Our research customers teach robots household and shop work, such as picking up shirts and hanging them on a rail. They need a two-armed mobile manipulator: a wheeled base carrying two arms with hands, and cameras, for rooms where people work.

1. Volume is 50 a year. It is a middle-priced product: cost matters, but after what the robot can do.
2. Each hand holds 1 kg with its arm straight and level.
3. Both hands reach every height from 400 to 1800 mm above the floor, 500 mm ahead of the base's front edge.
4. Each hand picks up a single layer of cloth, and objects up to 80 mm wide.
5. A person can move the arms by hand to teach them. Every arm joint knows its angle at switch-on, without a homing move.
6. It drives at 0.8 m/s with the arms hanging, moves sideways, and turns on the spot within a 1500 mm circle. It passes 800 mm doorways and 10 mm thresholds on hard indoor floors.
7. It runs ten hours on a charge at a mean draw of 220 W, on 48 V, and recharges overnight from a 230 V socket.
8. It has a stop button and a radio stop. After a stop or a power cut nothing may roll, sink or fall.
9. It must not tip when it brakes hard with both loaded arms stretched ahead.
10. Hanging cloth must not catch on it.
11. It weighs at most 120 kg, to go up a van ramp.
12. It carries our standard equipment:
   - a head camera, 124 x 29 x 26 mm with a 1/4-20 thread, that can look 60° down and 75° to each side
   - a camera at each wrist, 42 x 42 x 23 mm, with two M3 threads 20 mm apart
   - a VESA 75 screen

We are a small machine builder with machining, sheet-metal, welding and printing capacity. Outside firms can supply castings, mouldings, forgings, extrusions, gears, circuit boards and coatings.

## Design

## What the tasks ask of the arms and base

The hardest hold is 1 kg in each hand with both arms level and straight. The same pose, under braking, is the worst for tipping. The highest and lowest reaches set the shoulder's travel.

I make the upper arm 330 mm, the forearm 275 and the hand 205 to its tips. That gives 790 mm from the shoulder to the middle of the pads. The shoulders stand 86 mm ahead of the base, so a point 500 mm ahead is 414 mm from them.

| Choice | Taken | Weighed against | Why the other loses |
|---|---|---|---|
| Base | four steered, driven wheels | two driven wheels and castors | cannot move sideways along a rail |
| Shoulder height | 400 mm lift, 945 to 1345 | fixed at 1100 | 400 and 1800 high need √(700² + 414²) = 813 mm of arm |
| Lift | three nested tubes | carriage on a mast | a tall mast with open rails beside cloth |
| Arm drives | planetary, 10:1 and 8:1 | strain-wave, about 100:1 | motor inertia felt at the joint grows with the ratio squared |
| Wrist | three motors nested in the forearm | three crossed motors in series | one 40 mm motor beyond the wrist adds 0.4 N m from the load alone |
| Fingers | cranks and links | jaws on slides | lint collects in slides |

With the lift, the longest reach asked is √(545² + 414²) = 684 mm.

## Torque, axis by axis

Needs marked * are estimates to be tested. With both loads the robot weighs about 95 kg.

| Axis | Needs | Rated |
|---|---|---|
| Shoulder pitch, roll | 25.6 N m* | 3 × 10 × 0.95 = 28.5 |
| Arm twist, elbow | 9.1 N m* | 1.45 × 8 × 0.95 = 11.0 |
| Wrist 1 | 1.5 N m* at 40° of tilt | 2 |
| Wrist 2, wrist 3 | 2.8, 1.9 N m* | 3, 2 |
| Lift | about 450 N* | 800 N |
| Steering | 466 N × 0.7 × 15 mm = 5 N m* | 11 |
| Each wheel | 95 kg × 1.2 m/s² × 0.1 m / 4 = 2.9 N m | 5 |
| Head tilt | 0.12 kg × 9.81 × 0.064 m = 0.08 N m | 2 |

A crossed roller bearing in each arm drive takes the bending, 40 x 65 in the large size and 30 x 55 in the medium. At the large drive's 71 N m peak, each planet pin carries 71 / (3 × 0.015) = 1.6 kN, or 126 MPa of shear in 4 mm. The sun's teeth are the tighter limit. At peak each takes 7.5 / (3 × 0.003) = 833 N on 14 mm of module 0.5, about 480 MPa. They are case-hardened, and their life is to be tested.

## Knowing the angle at switch-on

A 23-tooth pinion on each rotor turns a 33-tooth wheel, and each carries a magnet over its own sensor. The widest joint turns its rotor 340 × 10 / 360 = 9.4 times. Within nine turns, no two readings of the wheel lie closer than 32°, so the pair names the turn. No homing is needed.

## A column that lifts and holds

The tubes are 120, 109 and 98 mm square, with 3.5 mm walls. One motor in the middle stage turns a nut on a standing screw and a second screw that lifts the top stage. Each stage moves 200 mm.

With both arms out, the overturning moment is about 2 × 25.6 + 20 kg × 9.81 × 0.234 m = 97 N m. That stresses the top tube to under 5 MPa, even through the glides' holes, so play governs, not strength. Adjustable acetal glides are set to 0.05 mm.

The Tr16x4 screws climb 4 mm per turn at a mean diameter of 14 mm. They lock themselves only while friction stays above about 0.09, and greased bronze can sink to that. The lift motor therefore has a spring brake. With no friction at all it would have to hold 2 × 450 N × 0.004 m / 2π = 0.57 N m, and it holds 1.5. It makes the motor 30 mm longer, which leaves 8 mm under the upper nut when the lift is down.

## Hands for cloth

One motor turns two cranks through equal gears, and idler links keep the fingers parallel. Each finger presses with 2 N m / (2 × 0.05 m) = 20 N. The pads toe in by 0.5°, so the tips meet first and pinch a single layer.

## Pieces, materials and processes

At 50 robots a year I avoid moulds and casting tools.

| Family | Material | Process | What it asks of the shape |
|---|---|---|---|
| Floor plate, rails, gussets | S235 | laser, saw, weld | flat parts, open corners for beads |
| Wheel forks | S355, 6 mm | laser, bend | one bend, inner radius 1.25 × thickness |
| Deck, panels, battery box, rack | 5052 | laser, bend | clinch nuts or tapped holes |
| Column tubes | 6063 | extrude, saw, drill | one section each; peeled shims take up tolerance |
| Drive housings | 6061 | turn, then mill | round seats on one axis |
| Arm, chest and column blocks | 6061 | mill from both sides | pockets open to a face |
| Wrist links, cranks, knuckles | 7075 | turn or mill | short, thick pivot seats |
| Wrist arcs | stainless 304 | mill | flat quarter rings |
| Lift and gripper gears | C45 | turn, hob | room for the hob to run out |
| Bumpers, hood, fingers, camera yoke | PA12 | powder printing | open insides, so powder falls out |
| Chain bin | PETG | filament printing | stands on its floor |
| Glides | acetal | mill, turn | plain, replaceable |

The tubes need three extrusion dies, the one real tooling purchase.

I buy motors, gear sets, bearings, small actuators, hub-motor wheels, lead screws, batteries and switchgear. The arm drives are built here around bought sets. At eight per robot that is 400 a year, and their shells also serve as arm structure.

## Power and cables

The two 48 V batteries hold 30 and 20 Ah. The deck battery, charger, computer and screen stand at the rear, against the arms' weight. Both batteries pass one isolator. The stop button and the radio receiver open one safety relay: the drives halt at once, and lose their supply a second later.

A chain that bends both ways carries cables from the deck to the chest, and folds into a bin as the chest drops. The lift motor has a coiled cord round a guide tube. Arm cables run outside in loops, which keeps the joints simple. The drives' cables are potted into their plugs, so that string is changed as a whole.

## Building and servicing it

1. Weld the frame; fit the steering, wheels and power gear.
2. Screw on the deck. Build the column from the inside out, lower it through the deck and bolt it to the floor plate.
3. Add panels, battery box and deck equipment.
4. Build and run every arm drive on the bench.
5. Fit the chest, then hang each arm from shoulder to hand, and plug in its drives.
6. Add the head, and prove the stop.

Fuses lie under two deck hatches and the chest hood. One screw releases each drive's plug. The rear and right-hand glides are readjusted through plugged holes in the column.

## Check against the brief

- **Volume, cost:** processes suit 50 a year; not costed.
- **1 kg, arm level:** to be tested. The third wrist motor has only 5% to spare, and the arm windings may run about 90 K over the air. Guiding hands grip these drives, so the controller slowly brings an arm back to hang, where it needs hardly any torque, before a shell passes 48 °C. The winding temperature at that point, and how long 1 kg can be held level until then, have to be measured.
- **Reach:** met, 684 mm needed of 790.
- **Grip:** 98 mm opening, met; single cloth layer to be tested.
- **Hand guiding:** to be tested. **Angles at switch-on:** met by the eight arm drives. The wrists' bought actuators have absolute encoders; that these read the output is to be tested.
- **Driving:** 580°/s on 200 mm wheels is 1.0 m/s, met. The wheels steer 90° each way, so it also moves sideways, met. The turning circle is about 1200 mm and the width about 600 with arms hanging, both met.
- **Thresholds:** to be tested. The wheels push 600 N at peak and a 10 mm step asks at most about 450, but there is no suspension, so one wheel may lose grip.
- **Ten hours:** 2400 Wh / 220 W = 10.9 h, before losses; to be tested.
- **Recharge:** 2400 Wh at 720 W is about 3.3 h, met.
- **Stop button and radio stop:** both fitted. **Nothing falls after a stop:** missed. The lift's brake should hold the chest, to be tested. Wheel brakes hold the base on level floors, but their 180 N hold 93 kg only up to a slope of about 11°. A van ramp of 15° asks 93 kg × 9.81 × sin 15° = 236 N, so each hub needs a brake of at least 5.9 N m, and whether one fits has to be worked out. The arms have no brakes: shorted motors only slow them, and a loaded outstretched arm sinks at about 1.2 m/s. The grippers have no brakes either, and may drop what they hold; nor has the head's tilt, so the camera may sink. Every arm, wrist, gripper and head tilt motor needs a spring brake that power holds open. No drive has room for one, so added length as well as weight must fit each joint's spare torque, only 0.1 N m at the third wrist motor, and the brakes' current the 220 W.
- **Tipping:** to be tested. The brakes give 4 × 4.5 / 0.1 = 180 N, or 1.9 m/s² on 95 kg, and the rear wheels lift at about the same figure. Driving is therefore held to 1.2 m/s², and to 0.3 m/s unless the arms hang. A power cut still brings the wheel brakes on in full, and the rear wheels may then lift a little. To tip over, the centre of mass, about 0.6 m up, must rise by 0.6 × (1.9 / 9.81)² / 2 = 11 mm. From 0.3 m/s even a dead stop can raise it by only 0.3² / (2 × 9.81) = 5 mm; from 0.5 m/s it could be 13.
- **Cloth:** missed. The column is closed, but the arm cables hang in open loops, some 80 mm off the arms at worst, and the head's cables, those above the deck and the cable chain are open too. Each arm and the neck need a close stretch sleeve over their cables, the deck's cables a cover, and the chain a bellows; the sleeved drives' heat and the sleeve's drag on the joints are to be tested.
- **Mass:** 93 kg estimated, within 120; to be weighed.
- **Equipment:** met. The head looks 70° down and 90° to each side.

## Sinking arms and snagged cloth

The model that follows has no brakes in its arms, hands and head, no wheel brakes for a steep ramp, and no covers over its arm, head and deck cables and chain. The heat limit that protects guiding hands cannot be set until its winding temperature is measured. All hold up its release to customers, who will stand beside it and hang shirts.

design.py (build123d, millimetres) builds the pieces and their assembly, and ends with product, the parts list, where each made piece names the folder of its shop programs. Part 1 of 5:

FILE: design.py
"""Two-arm wheeled research robot: steered base, telescopic column, two seven-axis arms, pan and tilt head.

The robot's own frame has x forward, y to its left and z up. A hole is a Location on the face where it is entered,
with z pointing out of the work; the same Location places its screw.
"""

import math
from collections import defaultdict
from dataclasses import dataclass
from functools import cache

from build123d import *


POSE = {
    "left": dict(pitch=39, roll=0, twist=0, elbow=98, turn=0, nod=-16, lean=6, grip=66),
    "right": dict(pitch=40, roll=0, twist=30, elbow=111, turn=-22, nod=-18, lean=3, grip=2),
}
HEAD_DOWN = 50
PITCH_RANGE, ROLL_RANGE, TWIST_RANGE, ELBOW_RANGE = (-170, 170), (-15, 150), (-150, 150), (0, 145)
WRIST_ROLL_RANGE, WRIST_LINK_RANGE, GRIP_RANGE = (-150, 150), (-82, 55), (-1, 80)  # the links tilt the hand 40 degrees every way; the pads close past touching
GIVE_WAY = 27  # where one wrist link stands while the other runs from end to end
PAN_RANGE, TILT_RANGE, STEER_RANGE = (-90, 90), (-20, 70), (-90, 90)
STAGE_RANGE = (-185, 15)  # each of the two stages: 400 in all

# ---------------------------------------------------------------- threads and screw heads
THREAD_PITCH = {2.5: 0.45, 3: 0.5, 4: 0.7, 5: 0.8, 6: 1, 8: 1.25, 12: 1}  # M12 is fine, the others coarse
TAP_DRILL = {2.5: 2.05, 3: 2.5, 4: 3.3, 5: 4.2, 6: 5, 8: 6.8, 12: 11}
CLEARANCE = {2.5: 2.9, 3: 3.4, 4: 4.5, 5: 5.5, 6: 6.6, 8: 9}
CAP_HEAD = {2.5: (4.5, 2), 3: (5.5, 2.5), 4: (7, 3), 5: (8.5, 4), 6: (10, 5), 8: (13, 6)}  # across, key
COUNTERBORE = {3: 6, 4: 7.5, 5: 9.5, 6: 11, 8: 14}
SINK = 2.24  # ISO 10642 head, in thread diameters
PRESS, SLIP = 0.02, 0.02  # reamed under a pin or bearing, or over it
SEAT_FIT, BORE_FIT = 0.008, 0.014  # k5: a small shaft in its ball bearing; N7: a small ball bearing in its bore
TIGHT, BOND = 0.04, 0.04  # of a bush or nut in its hole, and the gap for retaining compound
PILOT_PLAY, LEAD_IN = 0.05, 0.3
CLINCH_HOLE, RIVET_HOLE, RIVET_HEAD = 5.4, 9, 9.9  # self-clinching nut M4, blind rivet nut M6

# ---------------------------------------------------------------- base
BASE_L, BASE_W, BASE_R = 740, 500, 70
DECK_Z, DECK_T = 335, 5
SKIRT_H, SKIRT_T, BUMPER_L, BUMPER_WALL = 92, 2, 80, 3
LAMP_Y, LAMP_W, LAMP_H, FASCIA_W = 128, 100, 36, 140
RAIL_H, RAIL_W, RAIL_WALL, RAIL_L, RAIL_Y = 80, 30, 3, 660, 95
CROSS_X = (120, -230)
FLOOR_T, FLOOR_L, FLOOR_W = 4, 670, 470
FLOOR_Z = DECK_Z - DECK_T - RAIL_H
WHEELBASE, TRACK, WHEEL_D, WHEEL_W = 494, 364, 200, 60
STEER_D, STEER_L, STEER_BOSS, STEER_BORE = 96, 48, 10, 12  # the hub motor's cable twists in the bore
GUSSET_X, GUSSET_H, GUSSET_TOE, GUSSET_L = 56, 70, 16, 112  # one on each side of a steering actuator
FORK_T, FORK_W, FORK_Y = 6, 70, 38
TRAY_W, TRAY_L, TRAY_Z, TRAY_T = 250, 494, 120, 2
STOP_AT, LIDAR_X, RECEIVER_AT = (207, -205), 337, (88, -212)
ISOLATOR_X, ISOLATOR_A, ISOLATOR_D = -296, 72, 54  # under the rack, reached from behind
BIN_X, BIN_L, BIN_W, BIN_H, BIN_WALL = -38, 134, 270, 258, 5
PACK_X, PACK_Y, PACK_L, PACK_W, PACK_H = -222, 168, 220, 116, 200
RACK_X, RACK_L, RACK_W, RACK_H, RACK_T = -240, 190, 208, 245, 2
SCREEN_X, SCREEN_Z, SCREEN_W, SCREEN_H = -333, 684, 345, 205

# ---------------------------------------------------------------- column
COLUMN_X, TUBE_WALL = 222, 3.5
TUBES = {"lower": (120, 14, 260, 645), "middle": (109, 11, 464, 1014), "upper": (98, 8, 764, 1216)}  # across, corner, from, to
MIDDLE_FOOT, UPPER_FOOT, FOOT_T = 538, 908, 18  # each sliding tube reaches down past its foot, to spread its glides
PLUG_H, SHIM_T = 12, 0.4  # the plugs enter the narrowest extrusion, and a shim under each screw is peeled to fill the gap
RIM_T, NEXT_TUBE = 3, {"lower": "middle", "middle": "upper"}
GLIDE_Z = {"middle": (476, 619), "upper": (776, 988)}
GLIDE_W, GLIDE_H, GLIDE_T, GLIDE_STUD = 72, 20, 1.5, 8  # greased; 0.5 thinner than the gap between two tubes
GLIDE_PLAY, ADJUSTER_M, KEY_HOLE = 0.05, 12, 6  # two screws behind each glide set its play at the stroke's tightest place, and take up wear
LIFT_MODULE, LIFT_TEETH, LIFT_FACE = 1.5, 26, 10
LEAD_D, LEAD, OVERRUN = 16, 4, 2  # Tr16x4, and the travel left before each end washer
LEAD_OFFSET = LIFT_MODULE * LIFT_TEETH
ANCHOR_T, ANCHOR_FLOAT, ANCHOR_PIN, ANCHOR_PIN_L = 11.8, 0.6, 6, 16  # the standing screw's foot slides so far every way, to follow its nut
COIL_AT, COIL_R, GUIDE_D, GUIDE_WALL = (30.5, -30.5), 15, 24, 1.5  # the lift motor's cable is coiled round a tube, from the column's axis
COIL_FOOT, COIL_TOP = (15, -15), (10, -38)  # where its ends are gripped, in the floor plate and the middle foot
BACKLASH = 0.1

# ---------------------------------------------------------------- chest and head
CHEST_Z, CHEST_T, CHEST_FRONT, CHEST_REAR, CHEST_HALF = 1238, 10, 430, 150, 74
SHOULDER_X, SHOULDER_Y, SHOULDER_Z = 456, 202, 1315
SWEEP = 30  # the pitch axes point this far forward
BULKHEAD_T, BULKHEAD_R, BULKHEAD_FOOT = 12, 53, 44
COVER_FRONT, COVER_FOOT, COVER_R, COVER_WALL = 441, 1293, 34, 3
SHELF_T, SHELF_REAR, SHELF_FRONT, SHELF_HALF = 4, -30, 330, 78
HOOD_REAR, HOOD_H, HOOD_HALF, HOOD_WALL = 48, 82, 70, 2.5
TOP_T, PAN_X, TILT_Z = 5, 388, 1455
CAMERA_AHEAD, CAMERA_ABOVE = 60, 23
CHAIN_X, CHAIN_Y, CHAIN_W, CHAIN_H, CHAIN_R, CHAIN_PITCH = -8, -88, 56, 35, 55, 46


# ---------------------------------------------------------------- joint drives; z = 0 is the output face
@dataclass(frozen=True)
class Drive:
    name: str
    outside: float  # over the ribs
    inside: float
    bearing: tuple  # crossed rollers: bore, outside
    stator: tuple  # bore, outside
    slot: tuple  # a stator tooth's width, and the mouth between two shoes
    ring_gear: float  # outside
    module: float
    teeth: tuple  # sun, planet, ring
    pilot: float  # the output flange's head
    bolt_r: float
    post_r: float  # the carrier's posts stand outside the planets' teeth
    m: int  # output screws and pins
    torque: tuple  # the motor's, N m: rated, peak
    stop: tuple  # the end stop's radius, and its swing each way

    @property
    def case_r(self):
        return math.floor((self.outside + self.inside) / 4)

    @property
    def planet_r(self):
        return self.module * (self.teeth[0] + self.teeth[1]) / 2

    @property
    def ratio(self):
        return 1 + self.teeth[2] // self.teeth[0]

    @property
    def rotor_d(self):
        return self.stator[1] + 6


LARGE = Drive("Large", 104, 93, (40, 65), (63, 82), (2.6, 2), 59, 0.5, (12, 48, 108), 47, 15, 16.5, 4, (3, 7.5), (38.5, PITCH_RANGE[1]))
MEDIUM = Drive("Medium", 82, 71, (30, 55), (43, 60), (1.9, 1.5), 40, 0.4, (12, 36, 84), 37, 11, 12, 3, (1.45, 3.5), (34.5, TWIST_RANGE[1]))
DRIVE_L, RIBS, FLUTE_Z, GEAR_EFFICIENCY = 65, 12, -59, 0.95
BEARING_Z, BEARING_W, NIP = -14, 10, 0.1  # both rings are clamped before their seats meet
COLLAR_Z, COLLAR_T = -10, 2.5  # centres the outer ring and the front cover
GEAR_Z, GEAR_FACE, GEAR_PLAY = -18, 14, 0.2
GEAR_FOOT = GEAR_Z - GEAR_FACE - 2 * GEAR_PLAY
CARRIER_RELIEF = 0.5  # where the carrier's front plate overhangs the ring gear
FRONT_RACE_Z, ROTOR_HUB_Z = -41, -42  # the sun shaft's collar lies between them
REAR_RACE_Z, RACE_PLAY = -53, 0.2  # the rear bearing finds its place in the shell before its bond sets
VERNIER_MODULE, VERNIER_TEETH, VERNIER_Z, VERNIER_FACE = 0.5, (23, 33), -56.2, 1.9  # pinion and wheel of the turn counter
VERNIER_AT, VERNIER_RACE_Z = (0, VERNIER_MODULE * sum(VERNIER_TEETH) / 2), REAR_RACE_Z + RACE_PLAY
MAGNET_D, MAGNET_T = 6, 2.5  # magnetised across
PEG_D, PEG_GROOVE, PEG_DEPTH = 6, 7, 3  # end stop
DUCT_W, DUCT_GAP, DUCT_T, DUCT_WALL, DUCT_TAB = 10, 0.6, 3, 0.8, 5  # for the motor's leads
HOUSING_W, HOUSING_L, HOUSING_LANE, HOUSING_LANE_Z, ARM_CABLE = 24, 9, 5, -61, 5.5  # the plug of each drive, and its cables
SHELL_Z, STACK_Z, STACK_H, WEB_Z, WEB_T = -17, -40, 18, -48, 6
BOARD_Z, BOARD_D, BOARD_T, BOARD_HOLE_R, BOARD_SEAT = -58, 68, 1.6, 30.5, 6.4
PHASE_X, PHASE_Y = {"U": -14, "V": 0, "W": 14}, 26.3  # where the motor's leads are soldered in
POWER_SOCKET, CAN_SOCKET, THERMISTOR_SOCKET = (-32.6, -5), (-31, 7), (27, 2)  # their mouths, on the board
STATOR_TEETH, ROTOR_POLES = 36, 42
STATOR_YOKE, SHOE_T, AIR_GAP, POLE_T, POLE_SPACE = 2, 1, 0.4, 1.2, 1  # the rest of the magnet ring's wall is back iron
KEY_W, KEY_L, KEY_SEAT, KEY_WAY = 2, 6, 2.8, 5  # DIN 6885 A, and its floor and roof from the rotor's axis

# ---------------------------------------------------------------- arm
UPPER_ARM, FOREARM = 330, 275
PITCH_FACE = 64  # from the shoulder's centre in to the pitch drive's output
FLANGE_T, EAR_T, EAR_R = 12, 7, 53.5
CHEEK_X, CHEEK_T, CHEEK_R, CHEEK_FOOT = 36, 6, 49, 26
ROLL_FACE = CHEEK_X + 1
ROLL_IDLER_SEAT = 26 + BOND  # H7: bearing 6803 slides into the roll ear, and is bonded
SEAT_Z, SEAT_T, SEAT_D, LUG_H = -67, 5, 86, 12
TWIST_FACE = SEAT_Z - SEAT_T - DRIVE_L
ARM_TOP, ARM_W, ARM_R, ARM_WALL = TWIST_FACE - 3, 76, 30, 4
TAPER_Z, NECK_Z, NECK_W, ELBOW_R = -222, -268, 66, 43
ELBOW_FACE = DRIVE_L - (NECK_W / 2 - ARM_WALL)  # from the arm's middle in to the elbow drive's output
ELBOW_HALF, ELBOW_CHEEK_R, ELBOW_FOOT, ELBOW_ROOM = 41, 37, 20, 24
TIES = ((-26, -278), (-6, -276))
WINDOWS = ((20, -181, 38), (-20, -178, 34), (-20, -224, 38), (0, -204, 32), (-2, -245, 22))  # x, z, length
WINDOW_W = 13

# along the forearm, from the elbow
FOREARM_BASE_Z, SLEEVE_Z, OUTER_Z, MIDDLE_Z = 55, 60, 116, 168
OUTER_END, MIDDLE_END, INNER_END, OUTER_BAND = 215.5, 224, 233, 18
FLANGE_D, SLEEVE_D, OUTER_D, MIDDLE_D, CROWN_D, LINK_WALL = 74, 60, 64, 54, 60, 3
WRIST_FACES = (103, 167, 217)  # the three motors' outputs
VENT_Z, VENT_PITCH, VENT_L, VENT_W, VENT_SLANT = (137, 172), 10, 26, 5.5, 3
VENT_X, SLOT_X = 22, 6  # how near the axis the vents and the cable slot are cut
SERVO_D, SERVO_L, SERVO_OUTPUT, SERVO_CASE_R, SERVO_BOLT_R = 46, 40, 22, 19, 7.5
LARGE_SERVO_D, SERVO_SOCKET_Z, THIRD_MOTOR_TURN = 56, -30, 73
WRIST_BEARING = (40, 51, 5)  # crossed rollers: bore, outside, width
ARC_IN, ARC_T, ARC_W, BUSH_FLANGE, PIVOT_L = 29.5, 5, 10, 0.75, 6.1
ARC_PIN, ARC_BUSH, ARC_FLANGE = 5, 7, 1
PIVOT_PILOT = 1.9  # each pivot screw's shoulder stands in a pilot bore, which takes its bending
WRIST_EAR_W, WRIST_EAR_OUT, EAR_SLANT = 14, 37, 50  # the ears' pivots stand at this angle to the forearm
WRIST_EARS = {"Outer": (33, 206.5), "Middle": (28, 220), "Inner": (28, 228.75)}  # seat's radius and height
EAR_PIN, EAR_FOOT_W = 2.5, 22  # two spring pins take each ear's twist off its screws
PLATFORM_TOP, TOOL_BOLTS, TOOL_DOWELS = 9, 21.2, 26  # four M3 on a 30 circle, and two 3 mm dowels

# gripper: x along the tool from the wrist's centre, z toward the camera
CRANK_AT, IDLER_AT, CRANK_L, LINK_T = (84, 13), (72, 31), 50, 5
GRIP_MODULE, GRIP_TEETH, GRIP_FACE = 1, 26, 6
GRIP_PIN, GRIP_BUSH = 4, 5.5  # the fingers' pivot screws are tightened to 0.4 N m
GRIP_PLATE_Z, GRIP_PLATE_T, GRIP_FLOOR_Z, KNUCKLE_T = 12, 4, -8, 8
FINGER_TIP, FINGER_H, FINGER_T, PAD_T = 205, 20, 6, 2
TOE_IN = 0.5  # degrees: the tips meet first, and the pads lie flat once the pivots' play is taken up
WRIST_CAMERA_AT, WRIST_CAMERA_SLOPE = (76, 113), 49
PAYLOAD_KG = 1
CLAMP_H, CLAMP_SPREAD = 7, 11  # twin cable clamp

UP, DOWN, AHEAD, BACK, LEFT, RIGHT = (0, 0, 1), (0, 0, -1), (1, 0, 0), (-1, 0, 0), (0, 1, 0), (0, -1, 0)
STANDING, HANGING = (Align.CENTER, Align.CENTER, Align.MIN), (Align.CENTER, Align.CENTER, Align.MAX)
FLIP = Rot(180, 0, 0)
CUT = Mode.SUBTRACT


# ================================================================ places and features
def frame(origin, z, x=None):
    return Location(Plane(origin=origin, x_dir=x, z_dir=z))


def spots(points, way=UP):
    return [frame(point, way) for point in points]


def polar(r, angle):
    return r * math.cos(math.radians(angle)), r * math.sin(math.radians(angle))


def ring(r, count, z=0, start=0, way=UP):
    return spots([(*polar(r, start + 360 * k / count), z) for k in range(count)], way)


def grid(dx, dy, z=0, centre=(0, 0), way=UP):
    return spots([(centre[0] + x, centre[1] + y, z) for x in sorted({-dx / 2, dx / 2}) for y in sorted({-dy / 2, dy / 2})], way)


def radial(r, z, angles):
    return [frame((*polar(r, a), z), (*polar(1, a), 0)) for a in angles]


def seen(place, holes):
    return [place * hole for hole in holes]


def sunk(holes, depth):
    return [hole * Pos(0, 0, -depth) for hole in holes]


def outline(*corners, on=Plane.XY):
    """A closed outline. A third number rounds that corner; a negative one chamfers it."""
    with BuildSketch(on) as sketch:
        Polygon(*[corner[:2] for corner in corners], align=None)
        for x, y, size in (corner for corner in corners if len(corner) > 2):
            vertex = sketch.vertices().sort_by_distance((x, y, 0))[0]
            fillet(vertex, size) if size > 0 else chamfer(vertex, -size)
    return sketch.sketch


def turn(*corners, mode=Mode.ADD):
    revolve(outline(*corners, on=Plane.XZ), Axis.Z, mode=mode)


def tube(bore, outside, z0, z1, edge=0, mode=Mode.ADD):
    broken = (-edge,) if edge else ()
    turn(*[(d / 2, z, *(broken if d else ())) for d, z in ((bore, z0), (outside, z0), (outside, z1), (bore, z1))], mode=mode)


def block(length, width, z0, z1, r=0, centre=(0, 0), mode=Mode.ADD):
    with BuildSketch(Plane.XY.offset(z0)) as plan:
        with Locations(centre):
            RectangleRounded(length, width, r) if r else Rectangle(length, width)
    extrude(plan.sketch, z1 - z0, mode=mode)


def fold(line, t, width, on=Plane.XZ):
    """Sheet of thickness t, bent square along a middle line, at an inner radius of 1.25 t."""
    ways = [(Vector(b) - Vector(a)).normalized() for a, b in zip(line, line[1:])]
    sides = []
    for side in (1, -1):
        offs = [Vector(-w.Y, w.X) * side * t / 2 for w in ways]
        bends = [(*tuple(Vector(p) + a + b)[:2], t * (1.25 if u.cross(v).Z * side > 0 else 2.25)) for p, a, b, u, v in zip(line[1:], offs, offs[1:], ways, ways[1:])]
        sides += [tuple(Vector(line[0]) + offs[0])[:2], *bends, tuple(Vector(line[-1]) + offs[-1])[:2]][::side]
    extrude(outline(*sides, on=on), width / 2, both=True)


def drill(holes, d, depth):
    with Locations(*holes):
        Cylinder(d / 2, depth, align=HANGING, mode=CUT)


def fit_bore(holes, d, depth):
    """A bore that fits, with its lead-in."""
    drill(holes, d, depth)
    with Locations(*holes):
        Cone(d / 2, d / 2 + LEAD_IN, LEAD_IN, align=HANGING, mode=CUT)


def boss(holes, d, height):
    with Locations(*holes):
        Cylinder(d / 2, height, align=HANGING)


def clear(holes, m, depth):
    drill(holes, CLEARANCE[m], depth)


def tap(holes, m, depth, pilot=None):
    drill(holes, m, depth)
    drill(holes, TAP_DRILL[m], pilot or depth + 2 * THREAD_PITCH[m])


def countersink(holes, m, depth):
    clear(holes, m, depth)
    with Locations(*holes):
        Cone(CLEARANCE[m] / 2, SINK * m / 2, (SINK * m - CLEARANCE[m]) / 2, align=HANGING, mode=CUT)


def counterbore(holes, m, seat, depth):
    clear(holes, m, depth)
    drill(holes, COUNTERBORE[m], seat)


def threads(holes, m, depth, male=False):
    return [{"male": male, "d": m, "pitch": THREAD_PITCH[m], "from": list(h.position), "to": list(e.position)} for h, e in zip(holes, sunk(holes, depth))]


def spur_teeth(module, teeth, z):
    """Involute teeth of 20 degrees, the first on +x."""
    pitch = module * teeth / 2
    base, tip, root = pitch * math.cos(math.radians(20)), pitch + module, pitch - 1.25 * module

    def half(r):
        involute = lambda a: math.tan(a) - a
        return math.degrees((math.pi * module - 2 * BACKLASH) / (4 * pitch) + involute(math.radians(20)) - involute(math.acos(min(base / r, 1))))

    radii = (root, max(base, root + 0.3 * module), pitch, pitch + module / 2, tip)
    flanks = [(r, -half(r)) for r in radii] + [(r, half(r)) for r in reversed(radii)]
    return outline(*[polar(r, 360 * k / teeth + a) for k in range(teeth) for r, a in flanks], on=Plane.XY.offset(z))


# ================================================================ standard parts
def key_socket(across, top, depth):
    with BuildSketch(Plane.XY.offset(top)) as hexagon:
        RegularPolygon(across / 2, 6, major_radius=False)
    extrude(hexagon.sketch, -depth, mode=CUT)


def make_cap_screw(m, length):  # ISO 4762
    head, key = CAP_HEAD[m]
    with BuildPart() as screw:
        turn((0, -length), (m / 2, -length, -0.12 * m), (m / 2, 0), (head / 2, 0), (head / 2, m, -0.1 * m), (0, m))
        key_socket(key, m, 0.55 * m)
    return screw.part


def make_countersunk_screw(m, length):  # ISO 10642
    with BuildPart() as screw:
        turn((0, -length), (m / 2, -length, -0.1 * m), (m / 2, -0.62 * m), (SINK * m / 2, 0), (0, 0))
        key_socket({3: 2, 4: 2.5, 5: 3, 6: 4}[m], 0, 0.44 * m)
    return screw.part


def make_button_screw(m, length):  # ISO 7380
    with BuildPart() as screw:
        turn((0, -length), (m / 2, -length, -0.12 * m), (m / 2, 0), (0.95 * m, 0), (0.95 * m, 0.08 * m), (0.75 * m, 0.35 * m), (0.42 * m, 0.55 * m), (0, 0.55 * m))
        key_socket({3: 2, 4: 2.5, 5: 3}[m], 0.55 * m, 0.33 * m)
    return screw.part


def make_set_screw(m, length):  # ISO 4026
    with BuildPart() as screw:
        turn((0, -length), (m / 2, -length, -0.12 * m), (m / 2, 0), (0, 0))
        key_socket(m / 2, 0, m / 2)
    return screw.part


def make_shoulder_screw(d, length, head, height=3, reach=5):  # its ground shoulder stands on z = 0, and its thread is a size smaller
    r, thread, top = (d - 0.01) / 2, (d - 1) / 2, length + height
    with BuildPart() as screw:
        turn((0, -reach), (thread, -reach, -0.3), (thread, 0), (r, 0), (r, length), (head / 2, length), (head / 2, top, -0.3), (0, top))
        key_socket(d / 2, top, height / 2)
    return screw.part


def make_glide_adjuster():  # a jam screw, its key socket right through
    with BuildPart() as screw:
        tube(0, ADJUSTER_M, -TUBE_WALL, 0, 0.4)
        key_socket(4, 0, TUBE_WALL)
    return screw.part


def make_blanking_plug():
    r = KEY_HOLE / 2 + 0.15  # rubber, squeezed by 5%
    with BuildPart() as plug:
        turn((0, -3), (r, -3, -0.5), (r, -LEAD_IN / 2), (KEY_HOLE / 2 + LEAD_IN, 0), (0, 0))
    return plug.part


def make_bush(bore, outside, flange_d, flange):  # 6 long, its flange on z = 0
    r = (outside + TIGHT) / 2
    with BuildPart() as bush:
        turn((bore / 2, 0), (flange_d / 2, 0), (flange_d / 2, flange), (r, flange), (r, 6, -0.3), (bore / 2, 6))
    return bush.part


def make_spring_pin(length):  # ISO 8752, as driven in
    with BuildPart() as pin:
        turn((EAR_PIN / 2 - 0.5, -length), (EAR_PIN / 2 + PRESS, -length, -0.25), (EAR_PIN / 2 + PRESS, 0, -0.25), (EAR_PIN / 2 - 0.5, 0))
        block(0.3, EAR_PIN, -length, 0, centre=(0, EAR_PIN / 2), mode=CUT)
    return pin.part


def make_circlip(groove, t, width, lug, eye):  # DIN 471, sprung into its groove
    r, across = groove / 2, 2 * eye
    with BuildPart() as clip:
        with BuildSketch():
            with Locations((0, 0.2 * width)):
                Circle(r + 0.8 * width)
            with Locations((0, -0.6 * r)):
                Rectangle(3 * across, r + lug, align=(Align.CENTER, Align.MAX))
            Circle(r + lug, mode=Mode.INTERSECT)
            Circle(r, mode=CUT)
            Rectangle(across, r + 2 * lug, align=(Align.CENTER, Align.MAX), mode=CUT)
            with Locations([(k * across, -math.sqrt((r + lug / 2) ** 2 - across ** 2)) for k in (1, -1)]):
                Circle(eye / 2, mode=CUT)
        extrude(amount=t)
    return clip.part


def make_dowel(d, length):  # ISO 2338
    with BuildPart() as pin:
        tube(0, d, 0, length, 0.1 * d)
    return pin.part


def make_insert(m, length):
    with BuildPart() as insert:
        tube(m, m + 1, -length, 0)
    return insert.part


def make_clinch_nut():  # M4
    with BuildPart() as nut:
        turn((2, -0.9), (CLINCH_HOLE / 2, -0.9), (CLINCH_HOLE / 2, 0), (3.95, 0), (3.95, 2), (2, 2))
    return nut.part


def make_rivet_nut():  # M6, as set, without the collar that folds out behind the wall
    r, head = (RIVET_HOLE + TIGHT) / 2, RIVET_HEAD / 2
    with BuildPart() as nut:
        turn((3, -11.2), (r, -11.2, -0.4), (r, r - head), (head, 0), (3.6, 0), (3.6, -4.7), (3, -4.7))
    return nut.part


def make_washer(bore, outside, t):
    with BuildPart() as washer:
        tube(bore, outside, 0, t)
    return washer.part


def make_key():
    with BuildPart() as key:
        with BuildSketch():
            SlotOverall(KEY_L, KEY_W)
        extrude(amount=KEY_W)
    return key.part


def make_cable_bush(hole, length=6, grips=None):
    r = (hole + TIGHT) / 2
    bore = grips / 2 if grips else r - 0.8
    with BuildPart() as bush:
        turn((bore, -length), (r, -length, -0.3), (r, 0), (r + 2, 0), (r + 2, 1.6, 1), (bore, 1.6, 1))
    return bush.part


def make_cable_tie():  # as pulled tight round the outer link
    with BuildPart() as tie:
        tube(OUTER_D, OUTER_D + 2.4, 0, TIE_W)
        block(4, 5, -0.6, TIE_W + 0.6, 0.6, (OUTER_D / 2 + 2.4, 0))
    return tie.part


def make_cable_liner():
    with BuildPart() as liner:
        tube(8, 10.2, -LINK_WALL, 0, 0.3)
    return liner.part


def make_cable_clamp():
    with BuildPart() as clamp:
        block(20, 10, 0, CLAMP_H, 2)
        clear([Pos(0, 0, CLAMP_H)], 3, CLAMP_H)
        drill(spots([(k * CLAMP_SPREAD / 2, 5, CLAMP_H / 2) for k in (1, -1)], LEFT), 4.4, 10)
    return clamp.part


def make_spacer(length):
    with BuildPart() as spacer:
        tube(3.2, 6, 0, length)
    return spacer.part


def make_bearing_ring(bore, outside, width, outer):
    section = (outside - bore) / 2
    with BuildPart() as race:
        if outer:
            tube(bore + 0.66 * section + 0.3, outside, 0, width, 0.3)  # with its balls and shields
            with Locations((0, 0, 0), (0, 0, width - 0.3)):
                Cylinder((outside - 0.66 * section) / 2, 0.3, align=STANDING, mode=CUT)
        else:
            tube(bore, bore + 0.66 * section, 0, width, 0.3)
    return race.part


# ================================================================ joint drive
def case_holes(size):
    return ring(size.case_r, 6, BEARING_Z + 5)


def rear_holes(size):
    return ring(size.case_r, 6, -DRIVE_L, 30, DOWN)


def output_holes(size):
    return ring(size.bolt_r, 6)


def carrier_holes(size):
    return ring(size.post_r, 3, 0, 30)


def pin_holes(size):
    return ring(size.planet_r, 3, 0, 90)


def gear_pins(size):
    """Two set screws stand 1 deep in the bonded ring gear."""
    return radial(size.ring_gear / 2 + 3, SHELL_Z - 3, (0, 180))


def plug_screw(size):
    return radial(size.outside / 2 + HOUSING_L, WEB_Z - WEB_T, (180,))


def stop_peg(size, place):
    """On the piece that a drive turns. It runs in the front cover's groove, and meets its end just past the joint's range."""
    with Locations(place * Pos(size.stop[0], 0, -1)):
        Cylinder(PEG_D / 2, PEG_DEPTH + 0.5, align=HANGING)


KEY_PLACE = frame((KEY_SEAT, 0, WEB_Z + KEY_L / 2), AHEAD, UP)
ROTOR_SEAT, REAR_SEAT = (16 - BORE_FIT) / 2, (16 + BOND) / 2  # bearings 688: the front one is pressed in, and the shell slides over the rear one
BOARD_HOLES = ring(BOARD_HOLE_R, 3, BOARD_Z, 90, DOWN)


def output_seat(size, place, thick, seat=None):
    """Pilot recess, dowel hole and screw holes of a piece that lies `thick` over a drive's output face."""
    fit_bore([place * Pos(0, 0, -1) * FLIP], size.pilot + PILOT_PLAY, 1)
    drill(sunk(seen(place, pin_holes(size)[:1]), -thick), size.m + SLIP, thick)
    holes = sunk(seen(place, output_holes(size)), -thick)
    counterbore(holes, size.m, seat, thick) if seat else countersink(holes, size.m, thick)


def make_front_cover(size):
    r, seat, face, under = size.outside / 2, (size.bearing[1] - PRESS) / 2, BEARING_Z + BEARING_W, BEARING_Z + 1 + NIP
    recess, (stop_r, swing) = (size.bearing[1] + PILOT_PLAY) / 2 + COLLAR_T, size.stop
    with BuildPart() as cover:
        turn((seat, COLLAR_Z + 0.3, -0.4), (recess, COLLAR_Z + 0.3), (recess, under, -0.3), (r, under, -0.3), (r, -2, -0.8), (seat - 4, -2, -0.4), (seat - 4, face), (seat, face))
        with BuildSketch(Plane.XY.offset(BEARING_Z + 5)):  # notches that sink the case screws
            with PolarLocations(size.case_r + 5, 6):
                RectangleRounded(20, 0.2 * size.outside, 5.5)
        extrude(amount=BEARING_W, mode=CUT)
        with BuildSketch(Plane.XY.offset(-2)):  # the end stop's groove
            SlotArc(Edge.make_circle(stop_r, start_angle=-swing, end_angle=swing), PEG_GROOVE)
        extrude(amount=-PEG_DEPTH, mode=CUT)
        clear(case_holes(size), 3, 4)
    return cover.part


def make_stator_carrier(size):
    r, seat, gear, spigot = size.outside / 2, (size.bearing[1] + SLIP) / 2, (size.ring_gear + BOND) / 2, size.stator[0] / 2 - 0.03
    step, stack, collar, floor = size.inside / 2 - 0.03, STACK_Z + STACK_H, size.bearing[1] / 2 + COLLAR_T, GEAR_FOOT - 2.2
    relief = max(seat - 3, gear + 0.8)
    with BuildPart() as carrier:
        turn((seat, COLLAR_Z, -0.3), (collar, COLLAR_Z, -0.3), (collar, BEARING_Z + 1), (r, BEARING_Z + 1, -0.3), (r, SHELL_Z), (step, SHELL_Z), (step, SHELL_Z - 1, -0.3), (spigot + 1.5, SHELL_Z - 1),
             (spigot + 1.5, stack), (spigot, stack), (spigot, FRONT_RACE_Z, -0.5), (ROTOR_SEAT, FRONT_RACE_Z, -0.3), (ROTOR_SEAT, FRONT_RACE_Z + 5), (6.8, FRONT_RACE_Z + 5), (6.8, floor),
             (gear - 3, floor), (gear - 3, GEAR_FOOT), (gear, GEAR_FOOT), (gear, BEARING_Z - 0.5, -0.3), (relief, BEARING_Z - 0.5), (relief, BEARING_Z), (seat, BEARING_Z))
        clear(sunk(case_holes(size), 4), 3, 4)
        tap(sunk(gear_pins(size), -0.5), 3, 4, 4)
    return carrier.part


def duct_angle(size, width):
    """Half the angle that this width takes up beside the rotor."""
    return math.degrees(width / size.rotor_d)


def make_lead_duct(size):
    """A channel over the rotor's rim and down its side. The motor's leads are potted in it before the rotor goes in."""
    start, inner, top, under = size.stator[1] / 2 - 0.5, size.rotor_d / 2 + DUCT_GAP, SHELL_Z - 1, STACK_Z + STACK_H + 1.4
    with BuildPart() as duct:
        half, edge = duct_angle(size, DUCT_W + 2 * DUCT_TAB), size.inside / 2 - 0.4
        revolve(outline((start, top), (edge, top), (edge, top - DUCT_WALL), (start, top - DUCT_WALL), on=Plane.XZ.rotated((0, 0, 270 - half))), Axis.Z, 2 * half)  # tabs, for the glue
        for wall, mode in ((0, Mode.ADD), (DUCT_WALL, CUT)):
            half, out = duct_angle(size, DUCT_W - 2.5 * wall), inner + DUCT_T
            section = outline((start, top), (out, top), (out, WEB_Z), (inner + wall, WEB_Z), (inner + wall, under + wall), (start, under + wall), on=Plane.XZ.rotated((0, 0, 270 - half)))
            revolve(section, Axis.Z, 2 * half, mode=mode)
    return duct.part


def make_plug_housing(size):
    """The XT30 and CAN plugs and the jackets of both cables are potted in it. It goes in from outside, and one screw takes the cables' pull."""
    r = size.outside / 2
    face, tip = -r - HOUSING_L, -BOARD_D / 2 - 0.5
    lanes = spots([(face, k * HOUSING_LANE, HOUSING_LANE_Z) for k in (1, -1)], BACK)
    with BuildPart() as housing:
        block(HOUSING_L + 3, HOUSING_W, -DRIVE_L, WEB_Z - 1.5, 1.5, (face + (HOUSING_L + 3) / 2, 0))
        tube(0, size.outside, -DRIVE_L, WEB_Z, mode=CUT)
        block(tip + r + 1, HOUSING_W, -DRIVE_L + 0.1, BOARD_Z - 0.1, centre=((tip - r - 1) / 2, 0))
        block(tip + r + 2, HOUSING_W - 2, -DRIVE_L, BOARD_Z - BOARD_T + 0.3, centre=((tip - r - 2) / 2, 0), mode=CUT)
        drill(lanes, ARM_CABLE + 0.1, HOUSING_L - 2)
        fillet([edge for edge in housing.edges().filter_by(GeomType.CIRCLE) if abs(edge.arc_center.X - face) < 0.01], 0.8)
        countersink(plug_screw(size), 3, HOUSING_L + 0.1)
    return housing.part


def make_shell(size):
    r, bore, web, floor = size.outside / 2, size.inside / 2, WEB_Z - WEB_T, REAR_RACE_Z - RACE_PLAY
    with BuildPart() as shell:
        turn((bore, SHELL_Z, -0.4), (r, SHELL_Z, -0.3), (r, -DRIVE_L, -0.3), (bore, -DRIVE_L, -0.3), (bore, BOARD_Z), (27, BOARD_Z), (27, web),
             (6.8, web), (6.8, floor), (REAR_SEAT, floor), (REAR_SEAT, WEB_Z, -0.3), (bore, WEB_Z))
        with BuildSketch(Plane.XY.offset(SHELL_Z)):  # flutes between the cooling ribs
            with PolarLocations(r + 2.5, RIBS, 180 / RIBS):
                SlotOverall(math.pi * size.outside / RIBS - 7.5, 11, rotation=90)
        extrude(amount=FLUTE_Z - SHELL_Z, mode=CUT)
        with BuildSketch(Plane.XY.offset(WEB_Z)) as windows:  # for the phase leads
            Circle(bore - 0.2)
            Circle(13, mode=CUT)
            with PolarLocations(bore / 2, 3, 90):
                Rectangle(bore, 12, mode=CUT)
            fillet(windows.vertices(), 5.5)
        extrude(amount=BOARD_Z - WEB_Z, mode=CUT)
        with BuildSketch(Plane.XY.offset(web)) as relief:  # the board lies only on a seat round each screw, where it has no parts
            Circle(bore - 0.2)
            with PolarLocations(BOARD_HOLE_R + 10, 3, 90):
                SlotCenterToCenter(20, BOARD_SEAT, mode=CUT)
            fillet([v for v in relief.vertices() if math.hypot(v.X, v.Y) > bore - 1 and abs(v.Y) > 1], 3.3)
        extrude(amount=BOARD_Z - web, mode=CUT)
        counter = [frame((*VERNIER_AT, web), DOWN)]
        fit_bore(counter, 9 + BOND, VERNIER_RACE_Z + 4 - web)  # bearing 684
        drill(counter, 7.5, WEB_T)
        with BuildSketch(Plane.XY.offset(SHELL_Z)):  # groove for the lead duct
            middle, half = size.rotor_d / 2 + DUCT_GAP + DUCT_T + 0.2 - 5.5, duct_angle(size, DUCT_W + 0.4)
            SlotArc(Edge.make_circle(middle, start_angle=270 - half, end_angle=270 + half), 11)
        extrude(amount=WEB_Z - 4 - SHELL_Z, mode=CUT)
        block(20, HOUSING_W + 0.2, -DRIVE_L, BOARD_Z, centre=(-r, 0), mode=CUT)  # window for the plug
        tap(sunk(plug_screw(size), HOUSING_L), 3, r - bore + 0.5, r - bore + 0.5)
        tap(sunk(case_holes(size), 8), 3, 10)
        tap(rear_holes(size), 3, 9)
        tap(BOARD_HOLES, 2.5, 10, 10)
    return shell.part


def make_output_flange(size):
    head, spigot, face = size.pilot / 2, (size.bearing[0] + PRESS) / 2, BEARING_Z + BEARING_W
    with BuildPart() as flange:
        turn((0, 0), (head, 0, -0.4), (head, face, -0.3), (spigot, face), (spigot, BEARING_Z + NIP, -0.5), (0, BEARING_Z + NIP))
        tap(output_holes(size), size.m, 10, 14)
        countersink(carrier_holes(size), size.m, 14)
        drill(pin_holes(size), size.m - PRESS, 14)
    return flange.part


def make_rotor_disc(size):
    r = size.rotor_d / 2
    with BuildPart() as disc:
        turn((4 - PRESS / 2, ROTOR_HUB_Z, -0.3), (8, ROTOR_HUB_Z, -0.3), (8, -44.5), (r - 1.03, -44.5, -0.3), (r - 1.03, -46), (r, -46),
             (r, -47), (5.8, -47), (5.8, WEB_Z), (4 - PRESS / 2, WEB_Z, -0.3))
        drill(ring(0.6 * r, 6, -44.5), round(0.4 * r), 3)
        block(KEY_WAY, KEY_W, WEB_Z, ROTOR_HUB_Z, centre=(KEY_WAY / 2, 0), mode=CUT)
    return disc.part


def make_stator_stack(size):
    (bore, outside), (tooth, mouth) = size.stator, size.slot
    with BuildPart() as stack:
        with BuildSketch(Plane.XY.offset(STACK_Z)):
            Circle(outside / 2)
            Circle(outside / 2 - SHOE_T, mode=CUT)
            with PolarLocations(outside / 2, STATOR_TEETH, 180 / STATOR_TEETH):  # mouths between the shoes
                Rectangle(4 * SHOE_T, mouth, mode=CUT)
            with PolarLocations((bore + outside) / 4, STATOR_TEETH):
                Rectangle((outside - bore) / 2 - SHOE_T, tooth)
            Circle(bore / 2 + STATOR_YOKE)
            Circle(bore / 2, mode=CUT)
        extrude(amount=STACK_H)
        with Locations((0, 0, STACK_Z + STACK_H - 0.5)):
            Cone(bore / 2, bore / 2 + 0.5, 0.5, align=STANDING, mode=CUT)
    return stack.part


def make_stator_windings(size):
    bore, outside = size.stator
    with BuildPart() as windings:
        tube(bore + 2 * STATOR_YOKE, outside - 2 * SHOE_T, STACK_Z - 3, STACK_Z + STACK_H + 3, 1)
        with Locations((0, 0, STACK_Z)):
            with PolarLocations((bore + outside) / 4, STATOR_TEETH):
                Box(outside / 4, size.slot[0], STACK_H, align=STANDING, mode=CUT)
    return windings.part


def make_magnet_ring(size):
    bore = size.stator[1] + 2 * AIR_GAP
    with BuildPart() as rotor:
        tube(bore, size.rotor_d, STACK_Z - 1, STACK_Z + STACK_H + 1)
        with Locations((0, 0, STACK_Z - 1)):
            with PolarLocations(bore / 2, ROTOR_POLES):  # gaps between the magnets
                Box(2 * POLE_T, POLE_SPACE, STACK_H + 2, align=STANDING, mode=CUT)
        turn((size.rotor_d / 2 - 1, -46, -0.3), (size.rotor_d / 2, -46), (size.rotor_d / 2, STACK_Z - 1), (size.rotor_d / 2 - 1, STACK_Z - 1))
    return rotor.part


def make_ring_gear(size):
    with BuildPart() as gear:
        tube(size.module * size.teeth[2] + 0.2, size.ring_gear, GEAR_FOOT, GEAR_Z, 0.4)
        drill(gear_pins(size), 3.05, 4)
    return gear.part


def make_planets(size):
    with BuildPart() as planets:
        boss(sunk(pin_holes(size), GEAR_PLAY - GEAR_Z), size.module * size.teeth[1] - 0.2, GEAR_FACE)
        drill(sunk(pin_holes(size), -GEAR_Z), size.m, GEAR_Z - GEAR_FOOT)
    return planets.part


def make_planet_carrier(size):
    with BuildPart() as carrier:
        boss(sunk(carrier_holes(size), -GEAR_Z), size.m + 3, GEAR_Z - GEAR_FOOT)
        drill(sunk(pin_holes(size), -GEAR_Z), size.module * (size.teeth[1] + 2) + 0.6, GEAR_Z - GEAR_FOOT)  # the posts clear the planets' tips by 0.3
        tube(5, size.pilot, GEAR_Z, BEARING_Z, 0.4)
        tube(size.module * (size.teeth[2] - 5), size.ring_gear, GEAR_Z, GEAR_Z + CARRIER_RELIEF, mode=CUT)  # clears the ring and its teeth
        tube(9, 2 * size.post_r + size.m + 4, GEAR_FOOT - 1.8, GEAR_FOOT)
        boss(sunk(pin_holes(size), 10), size.m, -GEAR_FOOT - 10)  # the planets' pins drive the output flange
        drill(sunk(carrier_holes(size), -BEARING_Z), size.m, 10)
    return carrier.part


def make_sun_shaft(size):
    pitch, journal, seat = size.module * size.teeth[0] / 2, 4 - SEAT_FIT / 2, 4 + SEAT_FIT / 2
    with BuildPart() as sun:  # it slides into the front bearing, and the rotor disc is pressed on against its collar
        turn((0, GEAR_Z - GEAR_PLAY), (pitch, GEAR_Z - GEAR_PLAY, -0.3), (pitch, GEAR_FOOT - 1), (journal, GEAR_FOOT - 1, -0.5), (journal, FRONT_RACE_Z), (5.2, FRONT_RACE_Z), (5.2, ROTOR_HUB_Z),
             (seat, ROTOR_HUB_Z), (seat, REAR_RACE_Z, -0.3), (0, REAR_RACE_Z))
        fit_bore([frame((0, 0, REAR_RACE_Z), DOWN)], 4, 4.5)  # for the vernier pinion
        with BuildSketch(Plane(KEY_PLACE)):
            SlotOverall(KEY_L, KEY_W)
        extrude(amount=KEY_W, mode=CUT)
    return sun.part


def make_vernier_gear(wheel):
    """Each carries a magnet over its own sensor. The pinion gives the rotor's angle, and the wheel tells which turn the rotor is on."""
    stem, shoulder = (4 - BOND) / 2, VERNIER_RACE_Z if wheel else REAR_RACE_Z
    with BuildPart() as gear:
        extrude(spur_teeth(VERNIER_MODULE, VERNIER_TEETH[wheel], VERNIER_Z), VERNIER_FACE, dir=UP)
        tube(0, 7.5, VERNIER_Z + VERNIER_FACE, REAR_RACE_Z)
        if wheel:
            tube(0, 5.4, REAR_RACE_Z, shoulder)  # bears on the inner ring only
        turn((0, shoulder), (stem, shoulder), (stem, shoulder + 4, -0.3), (0, shoulder + 4))
        drill([frame((0, 0, VERNIER_Z), DOWN)], MAGNET_D + 0.1, MAGNET_T)
    return gear.part


def make_encoder_magnet():
    with BuildPart() as magnet:
        tube(0, MAGNET_D, 0, MAGNET_T, 0.2)
    return magnet.part


def make_roller_ring(bore, outside, width, outer):
    pitch, middle, roller = (bore + outside - 1) / 4, width / 2, 0.27 * width
    with BuildPart() as race:
        if outer:
            turn((pitch + 0.25, 0), (outside / 2, 0, -0.05 * width), (outside / 2, width, -0.05 * width), (pitch + 0.25, width), (pitch + 0.25, middle + roller), (pitch + 0.25 + roller, middle), (pitch + 0.25, middle - roller))
        else:
            turn((bore / 2, 0, -0.05 * width), (pitch - 0.25, 0), (pitch - 0.25, middle - roller), (pitch, middle - roller), (pitch + roller, middle), (pitch, middle + roller), (pitch - 0.25, middle + roller), (pitch - 0.25, width), (bore / 2, width, -0.05 * width))
    return race.part


def make_driver_board():
    with BuildPart() as board:
        Cylinder(BOARD_D / 2, BOARD_T, align=STANDING)
        drill(ring(BOARD_HOLE_R, 3, BOARD_T, -90), 2.7, BOARD_T)
        drill(spots([(x, PHASE_Y, BOARD_T) for x in PHASE_X.values()]), 1.75, BOARD_T)
    return board.part


# ================================================================ small actuator of wrists, grippers and head; z = 0 is the output face
SERVO_FRONT, SERVO_REAR, SERVO_BOLTS = ring(SERVO_CASE_R, 4, -1, 45), ring(SERVO_CASE_R, 4, -SERVO_L, 45, DOWN), ring(SERVO_BOLT_R, 3, 0, 60)


def make_servo_case(d):
    with BuildPart() as case:
        r = d / 2
        turn((0, -SERVO_L), (r, -SERVO_L, -0.6), (r, -24), (r - 0.5, -23.5), (r, -23), (r, -10), (r - 0.5, -9.5), (r, -9), (r, -1, -0.6), (SERVO_OUTPUT / 2 + 0.05, -1), (SERVO_OUTPUT / 2 + 0.05, -10), (0, -10))
        drill(SERVO_FRONT + SERVO_REAR, 3, 7)
        tube(17, 20, -SERVO_L, 0.6 - SERVO_L, mode=CUT)  # seam of the encoder's cap
        drill(radial(r, SERVO_SOCKET_Z, (0, 180)), 7, 6)  # power and CAN, in and on
    return case.part


def make_servo_output():
    with BuildPart() as output:
        tube(0, SERVO_OUTPUT, -10, 0, 0.3)
        drill(SERVO_BOLTS, 3, 8)
    return output.part


def servo_boss(face):
    """Corners of a turned boss that is centred on a small actuator's output at that height."""
    pilot = (SERVO_OUTPUT + PILOT_PLAY) / 2
    return (0, face), (pilot, face), (pilot, face - 0.6), (12.5, face - 0.6)


# ================================================================ shoulder; x is the roll axis, y points outward
PITCH_PLACE = frame((0, -PITCH_FACE, 0), LEFT, AHEAD)
ROLL_PLACE = frame((ROLL_FACE, 0, 0), AHEAD, UP)
TWIST_PLACE = frame((0, 0, TWIST_FACE), DOWN, LEFT)
ROLL_CASE_TURN = {1: Rot(0, 0, 210), -1: Rot(0, 0, -30)}  # on both arms the plug points 30 degrees inward of up, clear of the yoke
EAR_X = ROLL_FACE - DRIVE_L
FLANGE_Y = -PITCH_FACE - 1
EAR_HOLES = spots([(EAR_X - EAR_T, FLANGE_Y + FLANGE_T / 2, z) for z in (-34, -18, 18, 34)], BACK)
FRONT_LUG_HOLES = spots([(CHEEK_X + CHEEK_T, y, SEAT_Z + LUG_H - 5) for y in (-14, 14)], AHEAD)
REAR_LUG_HOLES = seen(Rot(0, 0, 180), FRONT_LUG_HOLES)


def make_shoulder_flange():
    with BuildPart() as flange:
        with BuildSketch(Plane.XZ.offset(-FLANGE_Y)) as disc:
            Circle(LARGE.outside / 2)
            with Locations((EAR_X - 20, 0)):
                Rectangle(40, LARGE.outside, mode=CUT)
        extrude(amount=-FLANGE_T - 9)
        with BuildSketch(Plane.XZ.offset(-FLANGE_Y - FLANGE_T)):  # leaves two horns that cradle the roll drive
            Rectangle(2 * LARGE.outside, 60)
            with Locations((LARGE.outside / 2 + 30, 0)):
                Rectangle(LARGE.outside, LARGE.outside)
        extrude(amount=-9, mode=CUT)
        with BuildSketch(Plane.XZ.offset(-FLANGE_Y - FLANGE_T - 9)):
            with Locations((0, -41), (0, 41)):
                SlotOverall(34, 11)
        extrude(amount=9, mode=CUT)
        output_seat(LARGE, PITCH_PLACE, FLANGE_T - 1, 6)
        stop_peg(LARGE, PITCH_PLACE)
        tap(sunk(EAR_HOLES, EAR_T), 5, 11)
    return flange.part


def make_roll_ear():
    with BuildPart() as ear:
        with BuildSketch(Plane.YZ.offset(EAR_X)):
            Circle(EAR_R)
            Polygon((FLANGE_Y, -41), (FLANGE_Y, 41), (-11, 52), (-11, -52), align=None)
        extrude(amount=-EAR_T)
        centre = [frame((EAR_X - EAR_T, 0, 0), BACK)]
        fit_bore(centre, ROLL_IDLER_SEAT, 5)  # bearing 6803
        drill(centre, 23.5, EAR_T)
        countersink(sunk(seen(ROLL_PLACE * ROLL_CASE_TURN[1], rear_holes(LARGE)), -EAR_T), 3, EAR_T)
        countersink(EAR_HOLES, 5, EAR_T)
    return ear.part


def cheek_plate(x):
    with BuildSketch(Plane.YZ.offset(x)) as plan:
        Circle(CHEEK_R)
        shoulder = polar(CHEEK_R, -24)
        Polygon(shoulder, (-shoulder[0], shoulder[1]), (-CHEEK_FOOT, SEAT_Z), (CHEEK_FOOT, SEAT_Z), align=None)
    extrude(plan.sketch, math.copysign(CHEEK_T, x))
    with BuildSketch(Plane.YZ.offset(x + math.copysign(CHEEK_T, x))) as recess:  # leaves a rim and a hub
        Circle(CHEEK_R - 6)
        Circle(24, mode=CUT)
    extrude(recess.sketch, -math.copysign(2, x), mode=CUT)

def make_front_cheek():
    with BuildPart() as cheek:
        cheek_plate(CHEEK_X)
        output_seat(LARGE, ROLL_PLACE, CHEEK_T - 1)
        drill([ROLL_PLACE * Pos(0, 0, CHEEK_T)], 12, CHEEK_T)
        countersink(FRONT_LUG_HOLES, 5, CHEEK_T)
    return cheek.part


def make_rear_cheek():
    with BuildPart() as cheek:
        cheek_plate(-CHEEK_X)
        with Locations(frame((-CHEEK_X, 0, 0), AHEAD)):
            Cylinder(10, 1, align=STANDING)
            Cylinder((17 + SEAT_FIT) / 2, 6, align=STANDING)  # bearing 6803
        drill([frame((-CHEEK_X - CHEEK_T, 0, 0), BACK)], 12, 12)
        countersink(REAR_LUG_HOLES, 5, CHEEK_T)
    return cheek.part


def make_twist_seat():
    with BuildPart() as seat:
        tube(0, SEAT_D, SEAT_Z - SEAT_T, SEAT_Z)
        block(2 * CHEEK_X, 42, SEAT_Z, SEAT_Z + LUG_H, 3)
        block(46, 30, SEAT_Z, SEAT_Z + LUG_H, 6, mode=CUT)
        drill(grid(2 * MEDIUM.case_r, 0, SEAT_Z + LUG_H), 11, LUG_H)  # room for two screw heads
        countersink(sunk(seen(TWIST_PLACE, rear_holes(MEDIUM)), -SEAT_T), 3, SEAT_T)
        tap(sunk(FRONT_LUG_HOLES + REAR_LUG_HOLES, CHEEK_T), 5, 9, 10.5)
    return seat.part


# ================================================================ upper arm, as the left one hangs; y points outward
ELBOW_PLACE = frame((0, -ELBOW_FACE, -UPPER_ARM), RIGHT, AHEAD)
PLUG_Z = ARM_TOP - 8


def arm_clamp(side):
    return frame((-ELBOW_R, side * 13, -294), BACK, (0, side, 0))


def plug_holes(side):
    corner, slant = ARM_W / 2 - ARM_R, ARM_R / math.sqrt(2)
    return [frame((0, side * ARM_W / 2, PLUG_Z), (0, side, 0))] + [frame((k * (corner + slant), side * (corner + slant), PLUG_Z), (k, side, 0)) for k in (-1, 1)]


def tie_holes(side):
    return spots([(x, side * NECK_W / 2, z) for x, z in TIES], (0, side, 0))


def make_arm_plug():
    with BuildPart() as plug:
        tube(0, MEDIUM.outside, ARM_TOP, TWIST_FACE + 1)
        block(ARM_W - 2 * ARM_WALL - 0.1, ARM_W - 2 * ARM_WALL - 0.1, ARM_TOP - 14, ARM_TOP, ARM_R - ARM_WALL)
        drill([frame((0, 0, ARM_TOP - 14), DOWN)], 48, 11)
        output_seat(MEDIUM, TWIST_PLACE, 6)
        stop_peg(MEDIUM, TWIST_PLACE)
        tap(sunk(plug_holes(1) + plug_holes(-1), ARM_WALL), 4, 7.5)
    return plug.part


def arm_rows(inside):
    """The upper arm's body or its room, round under the shoulder and flat at the elbow: z, depth, width, corner."""
    wall, corner = (ARM_WALL, 5.5) if inside else (0, 6)
    top, neck = (ARM_W - 2 * wall, ARM_W - 2 * wall, ARM_R - wall), (2 * (ELBOW_R - wall), NECK_W - 2 * wall, corner)
    return [(ARM_TOP + inside, *top), (TAPER_Z, *top), (NECK_Z, *neck), (-UPPER_ARM - ELBOW_R - 2 - inside, *neck)]


def arm_skin(inside):
    sections = []
    for z, *sizes in arm_rows(inside):
        with BuildSketch(Plane.XY.offset(z)) as section:
            RectangleRounded(*sizes)
        sections.append(section.sketch)
    return sections


@cache
def make_arm_half(outer):
    side = 1 if outer else -1
    with BuildPart() as half:
        loft(arm_skin(False), ruled=True)
        loft(arm_skin(True), ruled=True, mode=CUT)
        split(bisect_by=Plane.XZ, keep=Keep.BOTTOM if outer else Keep.TOP)
        with BuildSketch(Plane.XZ) as flank:  # the scoop lets the forearm fold
            add(outline((-50, ARM_TOP + 1), (50, ARM_TOP + 1), (50, -208), (7, -258, 25), (7, ELBOW_ROOM - UPPER_ARM), (-50, ELBOW_ROOM - UPPER_ARM)))
            if outer:
                with Locations((0, -UPPER_ARM)):
                    Circle(ELBOW_R)
                    Rectangle(50, ELBOW_ROOM + 1, align=(Align.MAX, Align.MIN))
                fillet(flank.vertices().sort_by_distance((7, -UPPER_ARM + ELBOW_R, 0))[0], 6)
            for x, z, length in WINDOWS:
                with Locations((x, z)):
                    SlotOverall(length, WINDOW_W, rotation=90, mode=CUT)
        extrude(amount=ARM_W, both=True, mode=Mode.INTERSECT)
        with BuildSketch(Plane.XZ.offset(ARM_WALL - NECK_W / 2)):  # room for the elbow drive
            with Locations((0, -UPPER_ARM)):
                Circle(MEDIUM.outside / 2 + 0.5)
            with Locations((0, ELBOW_ROOM - UPPER_ARM)):
                Rectangle(100, 100, align=(Align.CENTER, Align.MAX))
        extrude(amount=ARM_W, mode=CUT)
        if outer:
            face = [frame((0, ELBOW_HALF, -UPPER_ARM), LEFT)]
            boss(face, 50 - BOND, ELBOW_HALF - NECK_W / 2)  # the idler bearing's journal
            boss(sunk(face, 7), 54, 1)
            drill(face, 43, 20)
            drill(face, 45, 2)
            tap([arm_clamp(1)], 3, ARM_WALL, ARM_WALL)
            countersink(sunk(seen(ELBOW_PLACE, rear_holes(MEDIUM)), -ARM_WALL), 3, ARM_WALL)
        countersink(plug_holes(side), 4, ARM_WALL + 1)
        countersink(tie_holes(side), 4, ARM_WALL)
    return half.part


def make_right_arm_half(outer):
    with BuildPart() as half:
        add(mirror(make_arm_half(outer), Plane.XZ, mode=Mode.PRIVATE))
    return half.part


def make_arm_tie():
    length = NECK_W - 2 * ARM_WALL
    with BuildPart() as tie:
        tube(0, 9, 0, length, 0.4)
        tap([frame((0, 0, length), UP), frame((0, 0, 0), DOWN)], 4, 10)
    return tie.part


def make_elbow_window():
    with BuildPart() as window:
        Cylinder(22.3, 2, align=STANDING)
    return window.part


# ================================================================ forearm; z runs from the elbow to the wrist
SLEEVE_HOLES = spots([(*polar(33, a), FOREARM_BASE_Z) for a in (30, 150, 210, 330)], DOWN)
ELBOW_LUG_Z = FOREARM_BASE_Z - 5
SLEEVE_CLAMP, SLEEVE_LEADS = frame((-SLEEVE_D / 2, 0, 94), BACK, LEFT), radial(SLEEVE_D / 2, WRIST_FACES[0] + SERVO_SOCKET_Z, (0, 180))
OUTER_LEADS = radial(OUTER_D / 2, WRIST_FACES[1] + SERVO_SOCKET_Z, (90, 270))  # the actuators' 7 mm plugs go in through the lined holes
MIDDLE_LEAD = radial(MIDDLE_D / 2, WRIST_FACES[2] + SERVO_SOCKET_Z, (THIRD_MOTOR_TURN,))
RIB_Z, RIB_W, RIB_OUT = (145, 214), 10, 37
TIE_Z, TIE_W, TIE_HEAD = (160, 174), 3.6, 60  # two cable ties round the outer link, and the angle at which their heads stand
RIB_HOLES = spots([(0, RIB_OUT, z) for z in (RIB_Z[0] + 7, RIB_Z[1] - 9)], LEFT)
GLIDE_SEAT = OUTER_D / 2 - LINK_WALL + 0.5
INNER_CHEEK_T, OUTER_CHEEK_T = ELBOW_HALF - ELBOW_FACE + 1, ELBOW_HALF - NECK_W / 2 - 1


def elbow_lug_holes(side):
    return spots([(x, side * ELBOW_HALF, ELBOW_LUG_Z) for x in (-11, 0, 11)], (0, side, 0))


def elbow_cheek_plate(y, thick):
    with BuildSketch(Plane.XZ.offset(-y)) as plan:
        Circle(ELBOW_CHEEK_R)
        shoulder = polar(ELBOW_CHEEK_R, 20)
        Polygon(shoulder, (ELBOW_FOOT, FOREARM_BASE_Z), (-ELBOW_FOOT, FOREARM_BASE_Z), (-shoulder[0], shoulder[1]), align=None)
    extrude(plan.sketch, thick, dir=(0, -math.copysign(1, y), 0))


def make_inner_elbow_cheek():
    with BuildPart() as cheek:
        elbow_cheek_plate(-ELBOW_HALF, INNER_CHEEK_T)
        output_seat(MEDIUM, frame((0, -ELBOW_FACE, 0), RIGHT, AHEAD), INNER_CHEEK_T - 1)
        with BuildSketch(Plane.XZ.offset(ELBOW_HALF)):
            Circle(ELBOW_CHEEK_R - 5)
            Circle(20, mode=CUT)
        extrude(amount=-2, mode=CUT)
        countersink(elbow_lug_holes(-1), 4, INNER_CHEEK_T)
    return cheek.part


def make_outer_elbow_cheek():
    with BuildPart() as cheek:
        elbow_cheek_plate(ELBOW_HALF, OUTER_CHEEK_T)
        fit_bore([frame((0, ELBOW_HALF - OUTER_CHEEK_T, 0), RIGHT)], 65 + BOND, OUTER_CHEEK_T)  # bearing 6810
        countersink(elbow_lug_holes(1), 4, OUTER_CHEEK_T)
    return cheek.part


def make_forearm_base():
    inner, outer = INNER_CHEEK_T - ELBOW_HALF, ELBOW_HALF - OUTER_CHEEK_T
    with BuildPart() as base:
        tube(0, FLANGE_D, FOREARM_BASE_Z, SLEEVE_Z)
        block(34, outer - inner, FOREARM_BASE_Z - 10, FOREARM_BASE_Z, 2, (0, (outer + inner) / 2))
        block(22, 42, FOREARM_BASE_Z - 10, SLEEVE_Z, 6, mode=CUT)
        clear(SLEEVE_HOLES, 4, 5)
        tap(sunk(elbow_lug_holes(-1), INNER_CHEEK_T) + sunk(elbow_lug_holes(1), OUTER_CHEEK_T), 4, 9)
    return base.part


def make_forearm_sleeve():
    r, web, end, seat = SLEEVE_D / 2, WRIST_FACES[0] - 1, OUTER_Z - 1, (WRIST_BEARING[1] + BOND) / 2
    with BuildPart() as sleeve:
        turn((r - LINK_WALL, SLEEVE_Z, -0.4), (FLANGE_D / 2, SLEEVE_Z, -0.3), (FLANGE_D / 2, SLEEVE_Z + 7, -0.8), (r, SLEEVE_Z + 7), (r, end, -0.5), (seat, end, -0.4),
             (seat, end - WRIST_BEARING[2]), (23.5, end - WRIST_BEARING[2]), (23.5, end - 8), (13, end - 8), (13, web), (r - LINK_WALL, web))
        tap(sunk(SLEEVE_HOLES, 5), 4, 7, 7)
        countersink(sunk(seen(Pos(0, 0, WRIST_FACES[0]), SERVO_FRONT), -5), 3, 5)
        drill(SLEEVE_LEADS, 10, 5)  # cable ways
        tap([SLEEVE_CLAMP], 3, LINK_WALL + 1, LINK_WALL + 1)
    return sleeve.part


def hub_holes(outside, z):
    return radial(outside / 2, z + 4, (45, 135, 225, 315))
